**Background**
People who own several pairs of sunglasses keep them in drawers, where they scratch and are forgotten. Small opticians and gift shops have the same trouble on the counter. A home-accessories seller wants a tabletop sunglasses display box for eight pairs, with a see-through lid. It should look like a piece of wooden furniture and sell for about €39.

**Goals**
- Hold eight folded pairs, each in its own lined space. A pair measures up to 145 x 50 x 30 mm and weighs up to 50 g. It may lie flat or stand on edge without touching the window.
- Show all eight pairs from above with the lid shut, and keep settling dust off them.
- Open with one finger at 5 to 15 N, and shut with the same effort.
- Stay open unaided without the empty box tipping over.
- Stay shut when a full box is picked up by its lid alone, at any edge. The shut lid may lift 1 mm at most, measured at the fastening.

**Constraints**
- Size when shut, over everything that sticks out: 390 mm long, 300 mm deep and 85 mm high at most.
- Empty mass: 1.8 kg at most.
- The window is wiped often with household glass cleaner and must stay clear. If it breaks, it must not leave long sharp pieces.
- No fasteners visible on the front or sides when shut.
- The underside must not scratch furniture.
- Dry indoor use; 10,000 openings.
- 20,000 boxes a year, in lots of 500 or more.
- Cost leaving the factory: €11 at most, packed.

## Design

**What the box has to carry**

The contents weigh little: eight pairs of 50 g make 4 N on the floor. The heavier case is a full box picked up by the front of its lid. The base, about 865 g, and 400 g of glasses then hang from the fastening and the hinges. I put all of it on the fastening: 1.27 kg x 9.81 = 12.5 N. I double that for a jerk and design the fastening for 25 N.

**Two columns of four**

Eight pairs lying flat side by side need 8 x 50 = 400 mm before any wall, which is over the 390 mm limit. Two layers of flat pairs would fit the height, but the upper would hide the lower. Two columns of four need 290 x 200 mm of bare glasses and leave room for dividers and fingers.

Each slot is 161 x 56 mm. The length adds up as two slots, a 4 mm divider, two 3 mm liners and two 9 mm walls: 350 mm. Across, four slots, three dividers, two liners and two walls make 260 mm.

A 50 x 30 mm pair tipped onto a corner reaches at most √(50² + 30²) = 58 mm. I put the window 62 mm above the floor. With felt, bottom, floor pad, pane and rim, the box is 76 mm high.

**A wooden look at this price**

Solid hardwood would look right, but it moves with humidity and takes too much of an €11 cost. The frames are 9 mm MDF with a printed oak-tone grain under varnish. Strips are ripped to section, grooved or rebated, and mitred; the front and back ones are also drilled. The glue faces stay bare. Glued mitres show no fasteners and no raw ends.

One thickness serves all eight strips. It takes a 5 mm rebate for the 3 mm MDF bottom and a 4.5 mm groove for the pane. It also lets a hinge screw go 6.8 mm deep and still leave 2.2 mm.

**The window**

Acrylic of the same size would save about 220 g, but frequent wiping scratches it. I choose 2 mm toughened glass, 339 x 249 mm, which breaks into small pieces. It weighs 339 x 249 x 2 mm³ x 2.5 g/cm³ = 422 g, the heaviest single piece.

The pane enters each rail by 3.5 mm, with 1 mm of room at its edge, and is bedded in clear silicone. The rails' tops slope inward at 15 degrees, so the rim stands 6.5 mm above the glass outside but only 4.2 mm at the inner edge.

**A lid that stays open**

A lift-off lid needs somewhere to lie, and a ribbon stay adds fitting work and hangs over the slots. I use two bought steel hinges whose ears meet at 95 degrees.

The 675 g lid has its centre of mass about 132 mm in front of the pin and 19 mm above it, so it balances at 82 degrees. At 95 degrees its weight holds it on the stop. It then acts 35 mm behind the felt's rear edge: 6.6 N x 35 mm = 0.23 N m. The empty base resists with 8.5 N x 128 mm = 1.09 N m, which leaves 0.86 N m in hand. A stop at 110 degrees would leave about 0.64 N m.

A full box lifts when the open lid's top edge is pushed with about 4.4 N. The hinges then carry 4.4 N x 261 mm plus the lid's 0.2 N m, about 1.4 N m. Over four screws a side and a 10 mm lever to the leaf's edge, that is 35 N a screw. I estimate that each holds about 300 N in MDF, still to be tested.

**Holding 25 N, opening below 15 N**

A magnet opens at the force it holds, so it cannot do both. A swinging loop separates the two: the lid pulls the loop along its legs, and the finger swings it outward.

The U-shaped loop hangs from a plate on the lid, and its crossbar goes under a catch on the base. All three are chromed zinc die castings: plate and catch need posts and cored backs, and 20,000 boxes a year spread the cost of the tools. The crossbar is bevelled behind, so its lower edge stands 4.9 mm off the wall for a fingertip. The bevel also lets the loop ride out over the catch if the lid is lowered with the loop pushed in.

A rigid lip would hold the loop shut, but its grip would depend on tenths of a millimetre. A stock ball plunger of 4.5 to 7.5 N, pressed into the catch, clicks into a dimple in the crossbar instead. The crossbar lifts the ball 0.34 mm on its way. With the catch 0.2 mm too high, the ball still has 0.2 mm to climb; with it 0.2 mm too low, the ball is pressed in by 0.6 mm of its 0.7 mm stroke. So the click needs no setting, though the finger force changes with the catch's height.

Coiled spring pins, fast in the loop and stiff in the plate, keep the loop where it is left. I estimate their drag at 25 N mm, against about 2 N mm from the loop's weight. The pins go in from the sides, so their ends would show in the legs. A chromed steel cap, 26 x 3 x 0.5 mm, is glued over each end and runs down the leg.

Plate and catch each have two 5 mm posts through the MDF, with M2.5 screws from inside. At 25 N each post bears on the MDF with 12.5 N / (5 x 5.8 mm) = 0.4 MPa on average. The posts taper and the loop pulls outside the wall, so the peak at their roots is higher. The posts are 0.2 mm shorter than the MDF they pass through, so each washer nips the board and then seats on metal.

**Lining and grid**

Greyboard wrapped in 0.5 mm non-woven velvet is cheap, soft and cut on steel-rule dies. The velvet folds once over each top edge and does not fray. Liners have 2 mm cores and dividers 3 mm.

The cross dividers are notched from above and the centre divider from below. Tabs on their ends sit in notches in the liners, which keeps the slots square. The centre divider stands 2 mm above the liners and the cross dividers 2 mm below them, so a divider's top edge never has to line up with its neighbour's.

**Putting it together**

1. Press the plunger into the catch. Grease the plate's pin holes, pin the loop to the plate and glue a cap over each pin. Grease ball, ramp and dimple.
2. Screw the catch to the front wall and the plate to the front rail while both strips are loose.
3. Glue the base walls round the bottom, and the rails round the pane.
4. Fit the floor pad and long liners. Stand in the cross dividers, lower the side liners over their tabs, and lock the grid with the centre divider.
5. Hook the lid on by its loop, which centres it, then screw on the hinges.
6. Stick on the 1 mm felt.

**Check against the brief**

- Eight pairs of 145 x 50 x 30 mm: met; slots 161 x 56 mm, 62 mm clear.
- All pairs visible from above: met. From 45 degrees in front, the front rail hides the floor of the front row.
- Dust: settling dust is kept off by the pane and the rim-on-rim seam. There is no gasket, so fine dust is to be tested.
- Finger force 5 to 15 N: missed at both ends. I estimate 4.6 to 4.8 N freshly greased, less if the catch sits high, and about 19 N with all grease gone. Before release the plunger must get an acetal ball, which slides without grease, and a stiffer spring. Its force has to be worked out for opening over the dimple and for shutting over the shallower ramp, which takes less effort, and tested greased and dry, and it may no longer be a stock part. The model still has the stock ball plunger.
- Lid stays open, empty box stands: met, with 0.86 N m in hand. A steady push of 0.86 N m / 0.307 m = 2.8 N on the open lid's top edge still lifts the empty box.
- Full box lifted by its lid: to be tested. The posts' average pressure on the MDF is 0.4 MPa at 25 N, but its peak, the loop, pins, screws and, for a lift at the back, the hinges are not worked out and must be before release.
- Lid lift at the fastening: met, about 0.4 mm including draft. A catch 0.2 mm too high and 0.1 mm of play in each half's post holes make it 0.8 mm, of 1 mm allowed.
- Size: met; 350 x 273 x 76 mm over clasp and hinge ears, within 390 x 300 x 85 mm.
- Mass: met, about 1.55 kg against 1.8 kg.
- Window: met by toughened glass.
- No visible fasteners on front or sides: met. The caps hide the pivot pins, whose ends would otherwise show flush in the outer sides of the loop's legs, at the price of two more pieces and a clasp 1 mm wider. The hinge screws show at the back, and the plate's screw heads show inside the lid.
- Underside: met by the felt.
- 10,000 openings: to be tested, above all the grease, the pins' drag, the caps' glue and the wear of the acetal ball.
- €11: not costed; pieces, tools, assembly and packing must be priced for lots of 500 before release. Printed MDF, greyboard and stock hinges serve it; the new plunger and the two caps add to it.

design.py (build123d, millimetres) builds the pieces and their assembly, and ends with product, the parts list, where each made piece names the folder of its shop programs. Its other words: bodies: what moves as one, the first standing still; joins: how the copies of a body hold; joints: a tree, each at 0 in the pose drawn; after: joints that move first; holds_by: the pair that keeps a setting, or hand, or load; flexible: thin and springy; stops: copies that meet at the end of a range; followers: pushed along until they touch; order: each copy with the way it comes from, and how far; show: about six seconds of the product at work; prop: only held or worked on; carries: the load of its use; yearly: how many are made in a year; spec: the ratings, loads, sizes and flows of such a product; turn: leaves its place by turning; aside: pushed off its place meanwhile.

FILE: design.py
"""Eight-slot sunglasses display box with a glazed lid and a swing-loop clasp."""
from math import asin, atan2, cos, degrees, hypot, radians, tan

from build123d import *


# Carcass: mitred MDF; its printed grain is a finish and no piece of its own
LENGTH, WIDTH = 350, 260
BASE_H, LID_H = 45, 30
WALL, EASE = 9, 0.4
BOTTOM_T, REBATE, BOTTOM_PLAY = 3, 5, 0.4
FELT_T, FELT_INSET, FELT_R = 1, 2, 3
SEAM = FELT_T + BASE_H
TOP_SLOPE, LIP = 15, 6  # the rails' tops slope in toward the pane, whose groove lies this far down
GLASS_T, GLASS_LAP = 2, 3.5
GROOVE_W, GROOVE_DEPTH = GLASS_T + 0.5, 4.5
GROOVE_Z = LID_H - LIP - GROOVE_W
INNER_L, INNER_W = LENGTH - 2 * WALL, WIDTH - 2 * WALL

# Lining: greyboard cores, each with velvet folded over its top edge
VELVET = 0.5
LINER_CORE, DIVIDER_CORE = 2, 3
LINER_T, DIVIDER_T = LINER_CORE + 2 * VELVET, DIVIDER_CORE + 2 * VELVET
PAD_T, PAD_R, LINING_PLAY = 1, 1, 0.5
FLOOR = FELT_T + BOTTOM_T + PAD_T + VELVET
LINER_H = SEAM - FLOOR
DIVIDER_STEP = 2
CENTRE_H, CROSS_H = LINER_H + DIVIDER_STEP, LINER_H - DIVIDER_STEP
TRAY_L, TRAY_W = INNER_L - 2 * LINER_T, INNER_W - 2 * LINER_T
ROWS = 4
ROW_PITCH = (TRAY_W + DIVIDER_T) / ROWS
CROSS_Y = [(i - (ROWS - 2) / 2) * ROW_PITCH for i in range(ROWS - 1)]
NOTCH_W, HALVING_Z = DIVIDER_T + 0.2, 19
TAB_L, TAB_Z, END_PLAY = 1.5, 30, 0.25
CENTRE_L = TRAY_W + 2 * TAB_L

# Clasp: x along the wall, y away from the seam, z out of the wall
CLASP_W, CLASP_T, FLANGE_T = 46, 5.5, 1
LOOP_BAR, LOOP_T, LOOP_PLAY = 5, 4, 0.3
BLOCK_W, BLOCK_H, BLOCK_GAP = CLASP_W - 2 * (LOOP_BAR + LOOP_PLAY), 12.5, 0.15
CORNER_R, EDGE_R, TOE_R = 0.6, 0.3, 1.5
DRAFT, CORE_DRAFT = 1.5, 3
FACE_T, RIM_T, POCKET_R, ROOT_R = 1.5, 1.5, 0.8, 0.4
REST_D, REST_Y = 3, 2.5  # pads on the plate's flange that stop the shut loop
BEVEL_Z = 4.9  # the crossbar's 45 degree back bevel ends here; it takes a fingertip and rides out over the catch
BAR_Y, LOOP_Z = BLOCK_H + LOOP_PLAY, CLASP_T - LOOP_T

# Plate and catch are located by posts in close holes; each washer nips the MDF and then seats on its post
POST_D, POST_X, POST_Y, POST_HOLE = 5, 11, 7.5, 5.1
RECESS_D, RECESS_DEPTH, NIP = 8.5, 3, 0.2
POST_L = WALL - RECESS_DEPTH - NIP
CORED_D, CORED_L = 1.85, 5.5  # lead for the posts' tap drill
POST_THREAD, POST_TAP_DRILL, POST_TAP_DEPTH, POST_DRILL_DEPTH = 2.5, 2.05, 6, 7.5  # M2.5
CLASP_SCREW_L, CLASP_WASHER = 6, (2.7, 8, 0.8)  # ISO 7045 M2.5 on DIN 9021

# Friction pivot: coiled spring pins, fast in the legs, turn greased in the plate with about 25 N mm of drag; the loop's weight gives 2
PIN_D, PIN_L, PIN_COIL = 2, 10, 0.25  # ISO 8751, about 2.2 across when free, drawn as a plain tube
PIN_RUN, PIN_FITTED, PIN_DEPTH = 2.05, 2.07, 5
CAP_W, CAP_T = 3, 0.5  # hides a pin's end; the leg's draft leaves up to 0.04 under it for glue
PIVOT_Y, PIVOT_Z = BLOCK_H - LOOP_T / 2, CLASP_T - LOOP_T / 2
RAIL_EDGE = (PIVOT_Z - EASE, LID_H - EASE - PIVOT_Y)  # thrown right back, the legs lie on the rail's top edge
LOOP_OPEN = 180 + degrees(atan2(*RAIL_EDGE) - asin(LOOP_T / 2 / hypot(*RAIL_EDGE)))

# Detent: a stock ball plunger, pressed flush into the catch, clicks into a dimple in the crossbar; ball, ramp and dimple are greased
DETENT_Z, DETENT_RIB = 3, 5.5
SLEEVE_D, SLEEVE_L, BALL_D, BALL_STROKE = 3, 7, 2, 0.7
BORE_D, BORE_DRILL, BORE_DEPTH = 2.97, 2.8, 7.5  # reamed for the plain 3 x 7 ball plunger
DIMPLE_D, POINT_ANGLE = 1.7, 31  # the point of a 118 degree drill
RAMP_W, RAMP_TIP, RAMP_FROM, RAMP_ANGLE = 6, 0.8, 1.75, 20
DRILL_POINT = tan(radians(POINT_ANGLE))
BALL_Y = BAR_Y + DIMPLE_D / 2 * DRILL_POINT - BALL_D / 2 / cos(radians(POINT_ANGLE))
BALL_DROP = BLOCK_H + BALL_STROKE - BALL_D / 2 - BALL_Y

# Stock surface hinges, whose ears meet to stop the lid: x along the pin, y across the seam, z out of the wall
HINGE_X, LID_OPEN = 125, 95
LEAF_L, LEAF_W, LEAF_T, LEAF_R = 40, 18, 1.2, 2
HINGE_PIN_D, KNUCKLE_BORE, CURL = 2, 2.1, 280
KNUCKLES, KNUCKLE_PLAY = 6, 0.2
KNUCKLE_PITCH = (LEAF_L + KNUCKLE_PLAY) / KNUCKLES
KNUCKLE_W = KNUCKLE_PITCH - KNUCKLE_PLAY
KNUCKLE_X = [(i - (KNUCKLES - 1) / 2) * KNUCKLE_PITCH for i in range(0, KNUCKLES, 2)]
HINGE_Z = LEAF_T + KNUCKLE_BORE / 2
LEAF_BACK = HINGE_Z + KNUCKLE_PLAY
EAR_Y, EAR_FOOT = 5.5, 15
LEAF_HOLE, LEAF_HOLE_X, LEAF_HOLE_Y = 2.8, 13, 8
HINGE_SCREW_D, HINGE_SCREW_L, PILOT_D, PILOT_DEPTH = 2.5, 8, 1.8, 6.5
PILOT_X = [hinge + hole for hinge in (-HINGE_X, HINGE_X) for hole in (-LEAF_HOLE_X, LEAF_HOLE_X)]

# Folded sunglasses, the contents
LENS = [(7, 31), (13, 43), (35, 50), (57, 48), (69, 43), (71, 33), (63, 11), (42, 0), (19, 8)]
LENS_T, LEAN, LEAN_FROM = 3, 45, -21
STUDS, STUD_D = [(63, 42), (66.5, 40.5), (64, 38.5)], 1.5
SLOT_X = (TRAY_L + DIVIDER_T) / 4

ON_BASE = (Align.CENTER, Align.CENTER, Align.MIN)
UNDER = (Align.CENTER, Align.CENTER, Align.MAX)
ON_EDGE = (Align.CENTER, Align.MIN)


def drill(d, depth):
    """The hole that a twist drill leaves, from the origin down."""
    with BuildPart() as hole:
        with BuildSketch(Plane.XZ):
            Polygon((0, 0), (0, -depth - d / 2 * DRILL_POINT), (d / 2, -depth), (d / 2, 0), align=None)
        revolve(axis=Axis.Z)
    return hole.part


# Sections of the strips, as (y from the outer face, z); the outer edges are eased
WALL_SECTION = [(0, EASE), (EASE, 0), (WALL, 0), (WALL, BASE_H), (EASE, BASE_H), (0, BASE_H - EASE)]
RAIL_SECTION = [(0, EASE), (EASE, 0), (WALL, 0), (WALL, LID_H - (WALL - EASE) * tan(radians(TOP_SLOPE))), (EASE, LID_H), (0, LID_H - EASE)]


def mitred(length, section, channel_z, channel_w, channel_depth):
    """A mitred strip with its outer face on y = 0 and a channel along its inner face."""
    with BuildPart() as strip:
        with BuildSketch(Plane.YZ):
            Polygon(*section, align=None)
        extrude(amount=length / 2, both=True)
        with BuildSketch():
            Trapezoid(length, WALL, 45, align=ON_EDGE)
        extrude(amount=BASE_H, mode=Mode.INTERSECT)
        with Locations((0, WALL, channel_z)):
            Box(length, 2 * channel_depth, channel_w, align=ON_BASE, mode=Mode.SUBTRACT)
    return strip.part


def wall(length):
    return mitred(length, WALL_SECTION, 0, BOTTOM_T, REBATE)


def rail(length):
    return mitred(length, RAIL_SECTION, GROOVE_Z, GROOVE_W, GROOVE_DEPTH)


def with_hinge_pilots(strip, z):
    with BuildPart() as back:
        add(strip)
        with Locations(Plane.XZ), Locations(*[(x, z) for x in PILOT_X]):
            add(drill(PILOT_D, PILOT_DEPTH), mode=Mode.SUBTRACT)
    return back.part


def with_post_holes(strip, z):
    with BuildPart() as front:
        add(strip)
        with Locations(*[Location((x, WALL, z), (-90, 0, 0)) for x in (-POST_X, POST_X)]):
            CounterBoreHole(POST_HOLE / 2, RECESS_D / 2, RECESS_DEPTH, WALL)
    return front.part


def make_front_wall():
    return with_post_holes(wall(LENGTH), BASE_H - POST_Y)


def make_back_wall():
    return with_hinge_pilots(wall(LENGTH), BASE_H - LEAF_HOLE_Y)


def make_side_wall():
    return wall(WIDTH)


def make_front_rail():
    return with_post_holes(rail(LENGTH), POST_Y)


def make_back_rail():
    return with_hinge_pilots(rail(LENGTH), LEAF_HOLE_Y)


def make_side_rail():
    return rail(WIDTH)


def panel(margin, thickness, radius=0):
    """A flat sheet that reaches a margin beyond the walls' inner faces."""
    with BuildPart() as sheet:
        with BuildSketch() as outline:
            Rectangle(INNER_L + 2 * margin, INNER_W + 2 * margin)
            if radius:
                fillet(outline.vertices(), radius)
        extrude(amount=thickness)
    return sheet.part


def make_bottom():
    return panel(REBATE - BOTTOM_PLAY, BOTTOM_T)


def make_pane():
    return panel(GLASS_LAP, GLASS_T)


def make_felt():
    return panel(WALL - FELT_INSET, FELT_T, FELT_R)


def make_floor_card():
    return panel(-LINING_PLAY, PAD_T, PAD_R)


def make_floor_velvet():
    return panel(-LINING_PLAY, VELVET, PAD_R)


def shoulders(span, low, high):
    """Notches that leave a tab at each end of a divider, and play between it and the liners."""
    return [(end * (span + TAB_L - END_PLAY) / 2, TAB_L + END_PLAY, low, high) for end in (-1, 1)]


# Lined strips: length, height as covered, core thickness, notches as (x, width, from z, to z)
CROSSINGS = [(y, NOTCH_W, 0, HALVING_Z + LINING_PLAY) for y in CROSS_Y]
LONG_LINER = (INNER_L - 2 * LINING_PLAY, LINER_H, LINER_CORE, [(0, NOTCH_W, TAB_Z - LINING_PLAY, BASE_H)])
SIDE_LINER = (TRAY_W - 2 * END_PLAY, LINER_H, LINER_CORE, CROSSINGS)
CROSS_DIVIDER = (TRAY_L + 2 * TAB_L, CROSS_H, DIVIDER_CORE, [(0, NOTCH_W, HALVING_Z, BASE_H), *shoulders(TRAY_L, HALVING_Z, BASE_H)])
CENTRE_DIVIDER = (CENTRE_L, CENTRE_H, DIVIDER_CORE, CROSSINGS + shoulders(TRAY_W, 0, TAB_Z))


def notched(strip, notches):
    with BuildPart() as cut:
        add(strip)
        for x, width, low, high in notches:
            with Locations((x, 0, low)):
                Box(width, DIVIDER_T, high - low, align=ON_BASE, mode=Mode.SUBTRACT)
    return cut.part


def core(length, height, thickness, notches):
    with BuildPart() as board:
        Box(length, thickness, height - thickness / 2 - VELVET, align=ON_BASE)
    return notched(board.part, notches)


def cover(length, height, thickness, notches):
    fold_z = height - thickness / 2 - VELVET
    with BuildPart() as velvet:
        with BuildSketch(Plane.YZ):
            for radius, mode in (thickness / 2 + VELVET, Mode.ADD), (thickness / 2, Mode.SUBTRACT):
                Rectangle(2 * radius, fold_z, align=ON_EDGE, mode=mode)
                with Locations((0, fold_z)):
                    Circle(radius, mode=mode)
        extrude(amount=length / 2, both=True)
    return notched(velvet.part, notches)


def make_long_liner_core():
    return core(*LONG_LINER)


def make_long_liner_velvet():
    return cover(*LONG_LINER)


def make_side_liner_core():
    return core(*SIDE_LINER)


def make_side_liner_velvet():
    return cover(*SIDE_LINER)


def make_cross_divider_core():
    return core(*CROSS_DIVIDER)


def make_cross_divider_velvet():
    return cover(*CROSS_DIVIDER)


def make_centre_divider_core():
    return core(*CENTRE_DIVIDER)


def make_centre_divider_velvet():
    """Its ends stand above the liners, so a round-headed flap of one face is turned over each."""
    radius = DIVIDER_T / 2
    fold_z, crease_y = CENTRE_H - radius, radius - 2 * VELVET
    with BuildPart() as velvet:
        with BuildSketch(Plane.YZ.offset(CENTRE_L / 2)), Locations((radius - VELVET / 2, TAB_Z)):
            Rectangle(VELVET, fold_z - TAB_Z, align=ON_EDGE)
        revolve(axis=Axis((CENTRE_L / 2, crease_y, 0), (0, 0, -1)), revolution_arc=90)
        with BuildSketch(Plane.YZ.offset(CENTRE_L / 2 + VELVET)), Locations((0, TAB_Z)):
            Rectangle(DIVIDER_T, fold_z - TAB_Z, align=ON_EDGE)
            with Locations((0, fold_z - TAB_Z)):
                Circle(radius)
            with Locations((crease_y, 0)):
                Rectangle(DIVIDER_T, CENTRE_H, align=Align.MIN, mode=Mode.SUBTRACT)
        extrude(amount=VELVET)
        mirror(about=Plane.YZ)
        add(cover(*CENTRE_DIVIDER))
    return velvet.part


def clasp_block(ribs):
    """A flanged block with two posts behind it, cored out round the posts and the ribs (x, from y, width)."""
    height, middle = BLOCK_H - BLOCK_GAP, (BLOCK_H + BLOCK_GAP) / 2
    posts = [(x, POST_Y) for x in (-POST_X, POST_X)]
    with BuildPart() as block:
        with BuildSketch(), Locations((0, middle)):
            RectangleRounded(BLOCK_W, height, CORNER_R)
        extrude(amount=CLASP_T, taper=DRAFT)
        fillet(block.edges().group_by(Axis.Z)[-1], EDGE_R)
        with BuildSketch(), Locations((0, middle)):
            RectangleRounded(CLASP_W, height, CORNER_R)
        extrude(amount=FLANGE_T, taper=DRAFT)
        with BuildSketch():
            with Locations((0, middle)):
                Rectangle(BLOCK_W - 2 * RIM_T, height - 2 * RIM_T)
            with Locations(*posts):
                Circle(POST_D / 2, mode=Mode.SUBTRACT)
                Rectangle(POST_D, height, align=ON_EDGE, mode=Mode.SUBTRACT)
            for x, y, width in ribs:
                with Locations((x, y)):
                    Rectangle(width, height, align=ON_EDGE, mode=Mode.SUBTRACT)
            offset(amount=-POCKET_R)
            offset(amount=POCKET_R)
        extrude(amount=CLASP_T - FACE_T, taper=CORE_DRAFT, mode=Mode.SUBTRACT)
        fillet(block.edges().filter_by_position(Axis.Z, CLASP_T - FACE_T - 0.01, CLASP_T - FACE_T + 0.01), ROOT_R)
        with Locations(*posts):
            Cone(POST_D / 2 - POST_L * tan(radians(DRAFT)), POST_D / 2, POST_L, align=UNDER)
            with Locations((0, 0, -POST_L)):
                Cone(CORED_D / 2, CORED_D / 2 - CORED_L * tan(radians(CORE_DRAFT)), CORED_L, align=ON_BASE, mode=Mode.SUBTRACT)
    return block.part


def plate_casting():
    height = LOOP_Z - FLANGE_T
    with BuildPart() as plate:
        add(clasp_block([(side * (BLOCK_W - PIN_DEPTH) / 2, PIVOT_Y - PIN_D, PIN_DEPTH) for side in (-1, 1)]))
        with Locations(*[(side * (CLASP_W - LOOP_BAR) / 2, REST_Y, FLANGE_T) for side in (-1, 1)]):
            Cone(REST_D / 2, REST_D / 2 - height, height, align=ON_BASE)
    return plate.part


def catch_casting():
    return clasp_block([(0, 0, DETENT_RIB)])


def with_tapped_posts(casting):
    with BuildPart() as block:
        add(casting)
        with Locations(*[Location((x, POST_Y, -POST_L), (180, 0, 0)) for x in (-POST_X, POST_X)]):
            add(drill(POST_TAP_DRILL, POST_DRILL_DEPTH), mode=Mode.SUBTRACT)
            Hole(POST_THREAD / 2, POST_TAP_DEPTH)
    return block.part


def make_clasp_plate():
    with BuildPart() as plate:
        add(with_tapped_posts(plate_casting()))
        with Locations(*[Location((side * BLOCK_W / 2, PIVOT_Y, PIVOT_Z), (0, side * 90, 0)) for side in (-1, 1)]):
            add(drill(PIN_RUN, PIN_DEPTH), mode=Mode.SUBTRACT)
    return plate.part


def make_clasp_catch():
    with BuildPart() as catch:
        add(with_tapped_posts(catch_casting()))
        with Locations(Location((0, BLOCK_H, DETENT_Z), (-90, 0, 0))):
            add(drill(BORE_DRILL, BORE_DEPTH), mode=Mode.SUBTRACT)
            Hole(BORE_D / 2, SLEEVE_L)
    return catch.part


def loop_casting():
    """A U drafted both ways from the plane of its pivot, with a nose behind its crossbar that ramps the ball up."""
    with BuildPart() as loop:
        with BuildSketch(Plane.XY.offset(PIVOT_Z)) as outline:
            with Locations((0, -BAR_Y - LOOP_BAR)):
                Rectangle(CLASP_W, BAR_Y + LOOP_BAR + BLOCK_H, align=ON_EDGE)
            with Locations((0, -BAR_Y)):
                Rectangle(CLASP_W - 2 * LOOP_BAR, BAR_Y + BLOCK_H, align=ON_EDGE, mode=Mode.SUBTRACT)
            fillet(outline.vertices(), CORNER_R)
        extrude(amount=LOOP_T / 2, taper=DRAFT)
        mirror(about=Plane.XY.offset(PIVOT_Z))
        fillet(loop.edges().group_by(Axis.Z)[-1], EDGE_R)
        with BuildSketch(Plane.YZ):  # the legs' ends are rounded to clear the flange all the way round
            for radius, z, side in (LOOP_T / 2, PIVOT_Z, Align.MAX), (TOE_R, CLASP_T - TOE_R, Align.MIN):
                with Locations((BLOCK_H - radius, z)):
                    Rectangle(LOOP_T, LOOP_T, align=(Align.MIN, side))
                    Circle(radius, mode=Mode.SUBTRACT)
        extrude(amount=CLASP_W, both=True, mode=Mode.SUBTRACT)
        with BuildSketch(Plane.XY.offset(LOOP_Z)), Locations((0, -BAR_Y - LOOP_BAR / 2)):
            Rectangle(RAMP_W, LOOP_BAR - LOOP_T * tan(radians(DRAFT)))
        extrude(amount=RAMP_TIP - LOOP_Z, taper=CORE_DRAFT)
        with BuildSketch(Plane.YZ):
            Polygon((-BAR_Y, RAMP_FROM), (-BAR_Y - RAMP_FROM * tan(radians(RAMP_ANGLE)), 0), (-BAR_Y, 0), align=None)
        extrude(amount=RAMP_W / 2, both=True, mode=Mode.SUBTRACT)
        with BuildSketch(Plane.YZ), Locations((-BAR_Y - LOOP_BAR, 0)):
            Polygon((0, 0), (BEVEL_Z, 0), (0, BEVEL_Z), align=None)
        extrude(amount=CLASP_W, both=True, mode=Mode.SUBTRACT)
    return loop.part


def make_clasp_loop():
    with BuildPart() as loop:
        add(loop_casting())
        with Locations(Location((0, PIVOT_Y, PIVOT_Z), (0, 90, 0))):
            Hole(PIN_D / 2, CLASP_W)
        with Locations(Location((0, -BAR_Y, DETENT_Z), (-90, 0, 0))):
            Cone(0, DIMPLE_D / 2, DIMPLE_D / 2 * DRILL_POINT, align=UNDER, mode=Mode.SUBTRACT)
    return loop.part


def make_plunger():
    with BuildPart() as ball:
        Sphere(BALL_D / 2)
    return ball.part


def make_plunger_sleeve():
    """Mouth on z = 0; its spring and the rolled lip that keeps the ball are not drawn"""
    bore, floor = BALL_D / 2 + 0.02, -BALL_D - BALL_STROKE
    return turned((bore, 0), (bore, floor), (0, floor), (0, -SLEEVE_L), (SLEEVE_D / 2, -SLEEVE_L), (SLEEVE_D / 2, 0))


def make_lid_leaf():
    """The edge of each ear points at the pin, half of the lid's travel off the upright."""
    edge = [(-y, HINGE_Z + y / tan(radians(LID_OPEN / 2))) for y in (LEAF_BACK, EAR_Y)]
    with BuildPart() as leaf:
        with BuildSketch() as flat:
            with Locations((0, -LEAF_W)):
                Rectangle(LEAF_L, LEAF_W - LEAF_BACK, align=ON_EDGE)
            fillet(flat.vertices().group_by(Axis.Y)[0], LEAF_R)
            with Locations(*[(x, -LEAF_BACK) for x in KNUCKLE_X]):
                Rectangle(KNUCKLE_W, LEAF_BACK, align=ON_EDGE)
            with Locations((-LEAF_HOLE_X, -LEAF_HOLE_Y), (LEAF_HOLE_X, -LEAF_HOLE_Y)):
                Circle(LEAF_HOLE / 2, mode=Mode.SUBTRACT)
        extrude(amount=LEAF_T)
        with BuildSketch(Plane.XZ), Locations(*[(x, 0) for x in KNUCKLE_X]):
            Rectangle(KNUCKLE_W, LEAF_T, align=ON_EDGE)
        revolve(axis=Axis((0, 0, HINGE_Z), (1, 0, 0)), revolution_arc=CURL)
        with BuildSketch(Plane.YZ.offset(-LEAF_L / 2), Plane.YZ.offset(LEAF_L / 2 - LEAF_T)):
            Polygon((-LEAF_BACK, LEAF_T), *edge, (-EAR_FOOT, LEAF_T), align=None)
        extrude(amount=LEAF_T)
    return leaf.part


def make_hinge_leaf():
    """The fixed leaf, with the pin fast in its knuckles."""
    with BuildPart() as leaf:
        add(make_lid_leaf())
        with Locations(Location((0, 0, HINGE_Z), (0, 90, 0))):
            Cylinder(HINGE_PIN_D / 2, LEAF_L)
            with Locations(*[(0, 0, x) for x in KNUCKLE_X]):
                Cylinder(KNUCKLE_BORE / 2, KNUCKLE_W)
    return leaf.part


def turned(*profile):
    """A standard part, from its (radius, z) outline."""
    with BuildPart() as part:
        with BuildSketch(Plane.XZ):
            Polygon(*profile, align=None)
        revolve(axis=Axis.Z)
    return part.part


def washer(bore, outside, thickness):
    return turned((bore / 2, 0), (outside / 2, 0), (outside / 2, thickness), (bore / 2, thickness))


def pan_head(d, length, head_d, head_h, point=0):
    tip = [(d / 10, -length), (d / 2, point - length)] if point else [(d / 2, -length)]
    return turned((0, head_h), (0, -length), *tip, (d / 2, 0), (head_d / 2, 0), (head_d / 2, head_h / 2), (head_d / 3, head_h))


def make_clasp_screw():
    return pan_head(POST_THREAD, CLASP_SCREW_L, 5, 2.1)


def make_clasp_washer():
    return washer(*CLASP_WASHER)


def make_hinge_screw():
    return pan_head(HINGE_SCREW_D, HINGE_SCREW_L, 4.8, 2.1, point=2)


def make_pivot_pin():
    return washer(PIN_FITTED - 2 * PIN_COIL, PIN_FITTED, PIN_L)

def make_leg_cap():
    """A punched strip that runs from the pivot down to the crossbar."""
    with BuildPart() as cap:
        with BuildSketch():
            SlotCenterToCenter(PIVOT_Y + BAR_Y, CAP_W, rotation=90)
        extrude(amount=CAP_T)
    return cap.part

def make_sunglasses():
    """A folded pair that leans back on the tips of its temples."""
    front = Plane.XY.rotated((LEAN, 0, 0))
    with BuildPart() as pair:
        with BuildSketch(front):
            with BuildLine():
                Spline(LENS, periodic=True)
            make_face()
            mirror(about=Plane.YZ)
            SlotArc(ThreePointArc((-10, 35), (0, 38), (10, 35)).edge(), 4)
        extrude(amount=-LENS_T)
        with Locations(front), Locations(*[(side * x, y) for x, y in STUDS for side in (-1, 1)]):
            Cone(STUD_D / 2, STUD_D / 4, STUD_D / 4, align=ON_BASE)
        for side, depth in (1, 19), (-1, 23):
            with Locations(front), Locations((side * 66, 39)):
                Box(4, 6, depth + LENS_T, align=UNDER)
            with BuildSketch(front.offset(-depth)):
                Polygon(*[(side * x, y) for x, y in ((68, 42), (-35, 41), (-68, depth - 1), (-62, depth - 3), (-33, 37), (68, 36))][::side], align=None)
            extrude(amount=-LENS_T)
        split(bisect_by=Plane.XY.offset(-1))
    return Pos(Z=1) * pair.part


if __name__ == "__main__":
    front, back = Pos(0, -WIDTH / 2), Pos(0, WIDTH / 2) * Rot(Z=180)
    left, right = Pos(-LENGTH / 2, 0) * Rot(Z=-90), Pos(LENGTH / 2, 0) * Rot(Z=90)
    base, lid, floor = Pos(Z=FELT_T), Pos(Z=SEAM), Pos(Z=FLOOR)
    liners = [floor * place * Pos(Y=WALL + LINER_T / 2) for place in (front, back, left, right)]
    crosses, centre = [floor * Pos(Y=y) for y in CROSS_Y], floor * Rot(Z=90)
    plate = lid * front * Rot(X=90)
    catch = plate * Rot(Z=180)
    bore = catch * Pos(Z=DETENT_Z) * Rot(X=-90)
    hinges = [lid * Pos(x, WIDTH / 2) * Rot(X=-90) * Rot(Z=180) for x in (-HINGE_X, HINGE_X)]
    leaves = hinges + [place * Rot(Z=180) for place in hinges]
    recesses = [block * Pos(x, POST_Y, RECESS_DEPTH - WALL) * Rot(X=180) for block in (catch, plate) for x in (-POST_X, POST_X)]
    slot = {(column, row): floor * Pos(column * SLOT_X, (row - (ROWS - 1) / 2) * ROW_PITCH + LEAN_FROM) for column in (-1, 1) for row in range(ROWS)}
    glasses = make_sunglasses()
    assembly = Compound(children=[
        Pos() * make_felt(),  # Felt-1
        base * make_bottom(),  # Bottom-1
        base * front * make_front_wall(),  # Front wall-1
        base * back * make_back_wall(),  # Back wall-1
        *[base * place * make_side_wall() for place in (left, right)],  # Side wall
        lid * front * make_front_rail(),  # Front rail-1
        lid * back * make_back_rail(),  # Back rail-1
        *[lid * place * make_side_rail() for place in (left, right)],  # Side rail
        lid * Pos(Z=GROOVE_Z) * make_pane(),  # Pane-1
        base * Pos(Z=BOTTOM_T) * make_floor_card(),  # Floor card-1
        floor * Pos(Z=-VELVET) * make_floor_velvet(),  # Floor velvet-1
        *[place * make_long_liner_core() for place in liners[:2]],  # Long liner core
        *[place * make_long_liner_velvet() for place in liners[:2]],  # Long liner velvet
        *[place * make_side_liner_core() for place in liners[2:]],  # Side liner core
        *[place * make_side_liner_velvet() for place in liners[2:]],  # Side liner velvet
        *[place * make_cross_divider_core() for place in crosses],  # Cross divider core
        *[place * make_cross_divider_velvet() for place in crosses],  # Cross divider velvet
        centre * make_centre_divider_core(),  # Centre divider core-1
        centre * make_centre_divider_velvet(),  # Centre divider velvet-1
        plate * make_clasp_plate(),  # Clasp plate-1
        plate * make_clasp_loop(),  # Clasp loop-1
        *[plate * Pos(side * CLASP_W / 2, PIVOT_Y, PIVOT_Z) * Rot(Y=-side * 90) * make_pivot_pin() for side in (-1, 1)],  # Pivot pin
        *[plate * Pos(side * CLASP_W / 2, (PIVOT_Y - BAR_Y) / 2, PIVOT_Z) * Rot(Y=side * 90) * make_leg_cap() for side in (-1, 1)],  # Leg cap
        catch * make_clasp_catch(),  # Clasp catch-1
        bore * Pos(Z=BALL_Y) * make_plunger(),  # Plunger-1
        bore * Pos(Z=BLOCK_H) * make_plunger_sleeve(),  # Plunger sleeve-1
        *[place * make_clasp_washer() for place in recesses],  # Clasp washer
        *[place * Pos(Z=CLASP_WASHER[2]) * make_clasp_screw() for place in recesses],  # Clasp screw
        *[place * make_hinge_leaf() for place in leaves[:2]],  # Hinge leaf
        *[place * make_lid_leaf() for place in leaves[2:]],  # Lid leaf
        *[place * Pos(x, -LEAF_HOLE_Y, LEAF_T) * make_hinge_screw() for place in leaves for x in (-LEAF_HOLE_X, LEAF_HOLE_X)],  # Hinge screw
        *[slot[place] * glasses for place in ((-1, 3), (-1, 2), (1, 3), (1, 1))],  # Grey sunglasses
        *[slot[place] * glasses for place in ((-1, 1), (1, 2))],  # Rose sunglasses
    ])


def made(material, finish, *names):
    return {name: {"folder": name.lower().replace(" ", "_"), "material": material, "finish": finish} for name in names}


def copies(name, *numbers):
    return [f"{name}-{n}" for n in numbers]


def put(names, way, travel):
    return {"put": names, "from": way, "travel": travel}


def frame_steps(kind, fitting, *numbers):
    """Half of the clasp is screwed to the front strip on the bench; then four mitred strips close round a panel."""
    front = [{"put": [f"Front {kind}-1"]}, put([f"@{fitting}"], FRONT, 10),
             put(copies("Clasp washer", *numbers), BACK, 15), put(copies("Clasp screw", *numbers), BACK, 15)]
    return [{"group": f"front {kind}", "steps": front}, put([f"Back {kind}-1"], BACK, 20), put([f"@front {kind}"], FRONT, 20),
            put([f"Side {kind}-1"], LEFT, 20), put([f"Side {kind}-2"], RIGHT, 20)]


def strip_steps(name):
    """A core is wrapped in its velvet and lowered into the box."""
    kind, number = name.split("-")
    steps = [{"put": [f"{kind} core-{number}"]}, put([f"{kind} velvet-{number}"], UP, 50)]
    return [{"group": name, "steps": steps}, put([f"@{name}"], UP, 50)]


UP, DOWN, FRONT, BACK, LEFT, RIGHT = [0, 0, 1], [0, 0, -1], [0, -1, 0], [0, 1, 0], [-1, 0, 0], [1, 0, 0]
WALLS = ["Front wall-1", "Back wall-1", "Side wall-1", "Side wall-2"]
RAILS = [name.replace("wall", "rail") for name in WALLS]
LINERS = copies("Long liner", 1, 2) + copies("Side liner", 1, 2)
DIVIDERS = copies("Cross divider", 1, 2, 3) + ["Centre divider-1"]
GLASSES = copies("Grey sunglasses", 1, 2, 3, 4) + copies("Rose sunglasses", 1, 2)
HINGE = {"bought": f"box hinge with {LID_OPEN} degree stop, {LEAF_L} x {2 * LEAF_W} x {LEAF_T}", "material": "steel", "finish": "nickel"}
PLUNGER = {"bought": f"press-in spring ball plunger {SLEEVE_D} x {SLEEVE_L}, ball {BALL_D}, stroke {BALL_STROKE}, 4.5 to 7.5 N, greased",
           "material": "stainless steel", "finish": "stainless steel"}

product = {
    "name": "Eight-slot sunglasses display box",
    "yearly": 20000,
    "pieces": {
        **made("MDF", "oak", *[name[:-2] for name in WALLS + RAILS]),
        **made("MDF", "MDF", "Bottom"),
        **made("felt", "#4a4038 felt", "Felt"),
        # Greyboard under non-woven velvet, which does not fray; cut ends lie in a notch, against a neighbour or under a flap
        **made("card", "#a8a6a0 card", "Floor card", "Long liner core", "Side liner core", "Cross divider core", "Centre divider core"),
        **made("fabric", "#dcdcd8 fabric", "Floor velvet", "Long liner velvet", "Side liner velvet", "Cross divider velvet", "Centre divider velvet"),
        **made("zinc", "chrome", "Clasp plate", "Clasp loop", "Clasp catch"),
        **made("steel", "chrome", "Leg cap"),
        "Pane": {"bought": f"toughened glass {INNER_L + 2 * GLASS_LAP:g} x {INNER_W + 2 * GLASS_LAP:g} x {GLASS_T}, edges seamed", "material": "glass", "finish": "clear"},
        "Pivot pin": {"bought": f"light-duty coiled spring pin ISO 8751 {PIN_D} x {PIN_L}", "material": "stainless spring steel 301",
                      "finish": "stainless steel", "flexible": True},
        "Plunger": PLUNGER,
        "Plunger sleeve": PLUNGER,
        "Clasp screw": {"bought": f"ISO7045 M{POST_THREAD}x{CLASP_SCREW_L}", "finish": "nickel"},
        "Clasp washer": {"bought": f"large washer DIN 9021 M{POST_THREAD}", "material": "steel", "finish": "nickel"},
        "Hinge leaf": HINGE,
        "Lid leaf": HINGE,
        "Hinge screw": {"bought": f"TAPPING {HINGE_SCREW_D}x{HINGE_SCREW_L}", "finish": "nickel"},  # a pan-head chipboard screw
        "Grey sunglasses": {"bought": "folded sunglasses", "prop": True, "material": "acetate", "finish": "#62696b plastic", "grams": 25},
        "Rose sunglasses": {"bought": "folded sunglasses", "prop": True, "material": "acetate", "finish": "#a58c84 plastic", "grams": 25},
    },
    "bodies": {
        "base": WALLS,
        "lid": RAILS + ["Pane-1", "Clasp plate-1"] + copies("Clasp washer", 3, 4) + copies("Clasp screw", 3, 4)
        + copies("Lid leaf", 1, 2) + copies("Hinge screw", 5, 6, 7, 8),
        "loop": ["Clasp loop-1"] + copies("Pivot pin", 1, 2) + copies("Leg cap", 1, 2),
        "plunger": ["Plunger-1"],
    },
    "joins": [
        *[[long, short, "glue"] for frame in (WALLS, RAILS) for long in frame[:2] for short in frame[2:]],
        *[["Bottom-1", name, "glue"] for name in WALLS],
        *[["Pane-1", name, "glue"] for name in RAILS],  # a bead of clear silicone in the groove, which is not drawn
        ["Felt-1", "Bottom-1", "glue"], ["Floor card-1", "Bottom-1", "glue"], ["Floor velvet-1", "Floor card-1", "glue"],
        *[[name.replace("-", " velvet-"), name.replace("-", " core-"), "glue"] for name in LINERS + DIVIDERS],
        *[[liner.replace("-", " velvet-"), name, "glue"] for liner, name in zip(LINERS, WALLS)],
        # A dot of glue in each notch holds a divider's tab
        *[[cross, liner, "glue"] for cross in copies("Cross divider velvet", 1, 2, 3) for liner in copies("Side liner core", 1, 2)],
        *[["Centre divider velvet-1", liner, "glue"] for liner in copies("Long liner core", 1, 2)],
        *[[pin, "Clasp loop-1", "press"] for pin in copies("Pivot pin", 1, 2)],
        *[[cap, "Clasp loop-1", "glue"] for cap in copies("Leg cap", 1, 2)],
        ["Plunger sleeve-1", "Clasp catch-1", "press"],
        *[[name, "Floor velvet-1", "rests"] for name in GLASSES],
    ],
    "joints": [
        {"name": "lid", "type": "hinge", "on": "base", "moves": "lid", "at": [0, WIDTH / 2 + HINGE_Z, SEAM], "axis": LEFT,
         "range": [0, LID_OPEN], "after": {"loop": 45}, "holds_by": "hand"},  # its weight keeps it shut, or back against the hinges' stops
        {"name": "loop", "type": "hinge", "on": "lid", "moves": "loop", "at": [0, -WIDTH / 2 - PIVOT_Z, SEAM + PIVOT_Y], "axis": LEFT,
         "range": [0, LOOP_OPEN], "holds_by": ["Pivot pin-1", "Clasp plate-1"]},
        {"name": "plunger", "type": "slide", "on": "base", "moves": "plunger", "at": [0, -WIDTH / 2 - DETENT_Z, SEAM - BALL_Y], "axis": UP,
         "range": [-BALL_DROP, BALL_STROKE - BALL_DROP]},  # the unit's own stroke, against its own spring
    ],
    "stops": [
        {"joint": "lid", "at": 0, "between": ["Front rail-1", "Front wall-1"]},
        *[{"joint": "lid", "at": LID_OPEN, "between": [f"Lid leaf-{n}", f"Hinge leaf-{n}"]} for n in (1, 2)],
        {"joint": "loop", "at": 0, "between": ["Clasp loop-1", "Clasp plate-1"]},
        {"joint": "loop", "at": LOOP_OPEN, "between": ["Clasp loop-1", "Front rail-1"]},
    ],
    "followers": [{"joint": "plunger", "between": ["Plunger-1", "Clasp loop-1"], "toward": -1}],
    "order": [
        {"put": ["Bottom-1"]},
        {"group": "catch", "steps": [{"put": ["Clasp catch-1"]}, put(["Plunger sleeve-1", "Plunger-1"], DOWN, 10)]},
        *frame_steps("wall", "catch", 1, 2),
        put(["Floor card-1"], UP, 50),
        put(["Floor velvet-1"], UP, 50),
        *[step for name in LINERS[:2] + DIVIDERS[:3] + LINERS[2:] + DIVIDERS[3:] for step in strip_steps(name)],
        put(GLASSES, UP, 50),  # the owner puts them into the finished box
        {"group": "clasp", "steps": [
            {"put": ["Clasp plate-1"]}, put(["Clasp loop-1"], FRONT, 10), put(["Pivot pin-1"], LEFT, 15), put(["Pivot pin-2"], RIGHT, 15),
            put(["Leg cap-1"], LEFT, 15), put(["Leg cap-2"], RIGHT, 15)]},
        {"group": "lid", "steps": [{"put": ["Pane-1"]}, *frame_steps("rail", "clasp", 3, 4)]},
        # The lid is hooked on by its loop and let down at the back; so the clasp centres it while the hinges are screwed on
        {"put": ["@lid"], "turn": {"at": [0, -WIDTH / 2, SEAM], "axis": RIGHT, "angle": 1}, "path": [[0, -8, 0], [0, 0, 40]],
         "aside": {"Plunger-1": [0, 0, BALL_STROKE - BALL_DROP]}},
        *[put([f"Hinge leaf-{n}", f"Lid leaf-{n}"], BACK, 10) for n in (1, 2)],
        put(copies("Hinge screw", *range(1, 9)), BACK, 10),
        put(["Felt-1"], DOWN, 5),
    ],
    "carries": [{"on": ["Floor velvet-1"], "newtons": 4}],  # eight pairs of up to 50 g
    "spec": {"size": [LENGTH, None, SEAM + LID_H], "grams": 1550},
    "show": [
        {"move": {"loop": 70}, "seconds": 1},
        {"move": {"lid": LID_OPEN}, "seconds": 2},
        {"move": {"lid": 0}, "seconds": 2},
        {"move": {"loop": 0}, "seconds": 1},
    ],
}
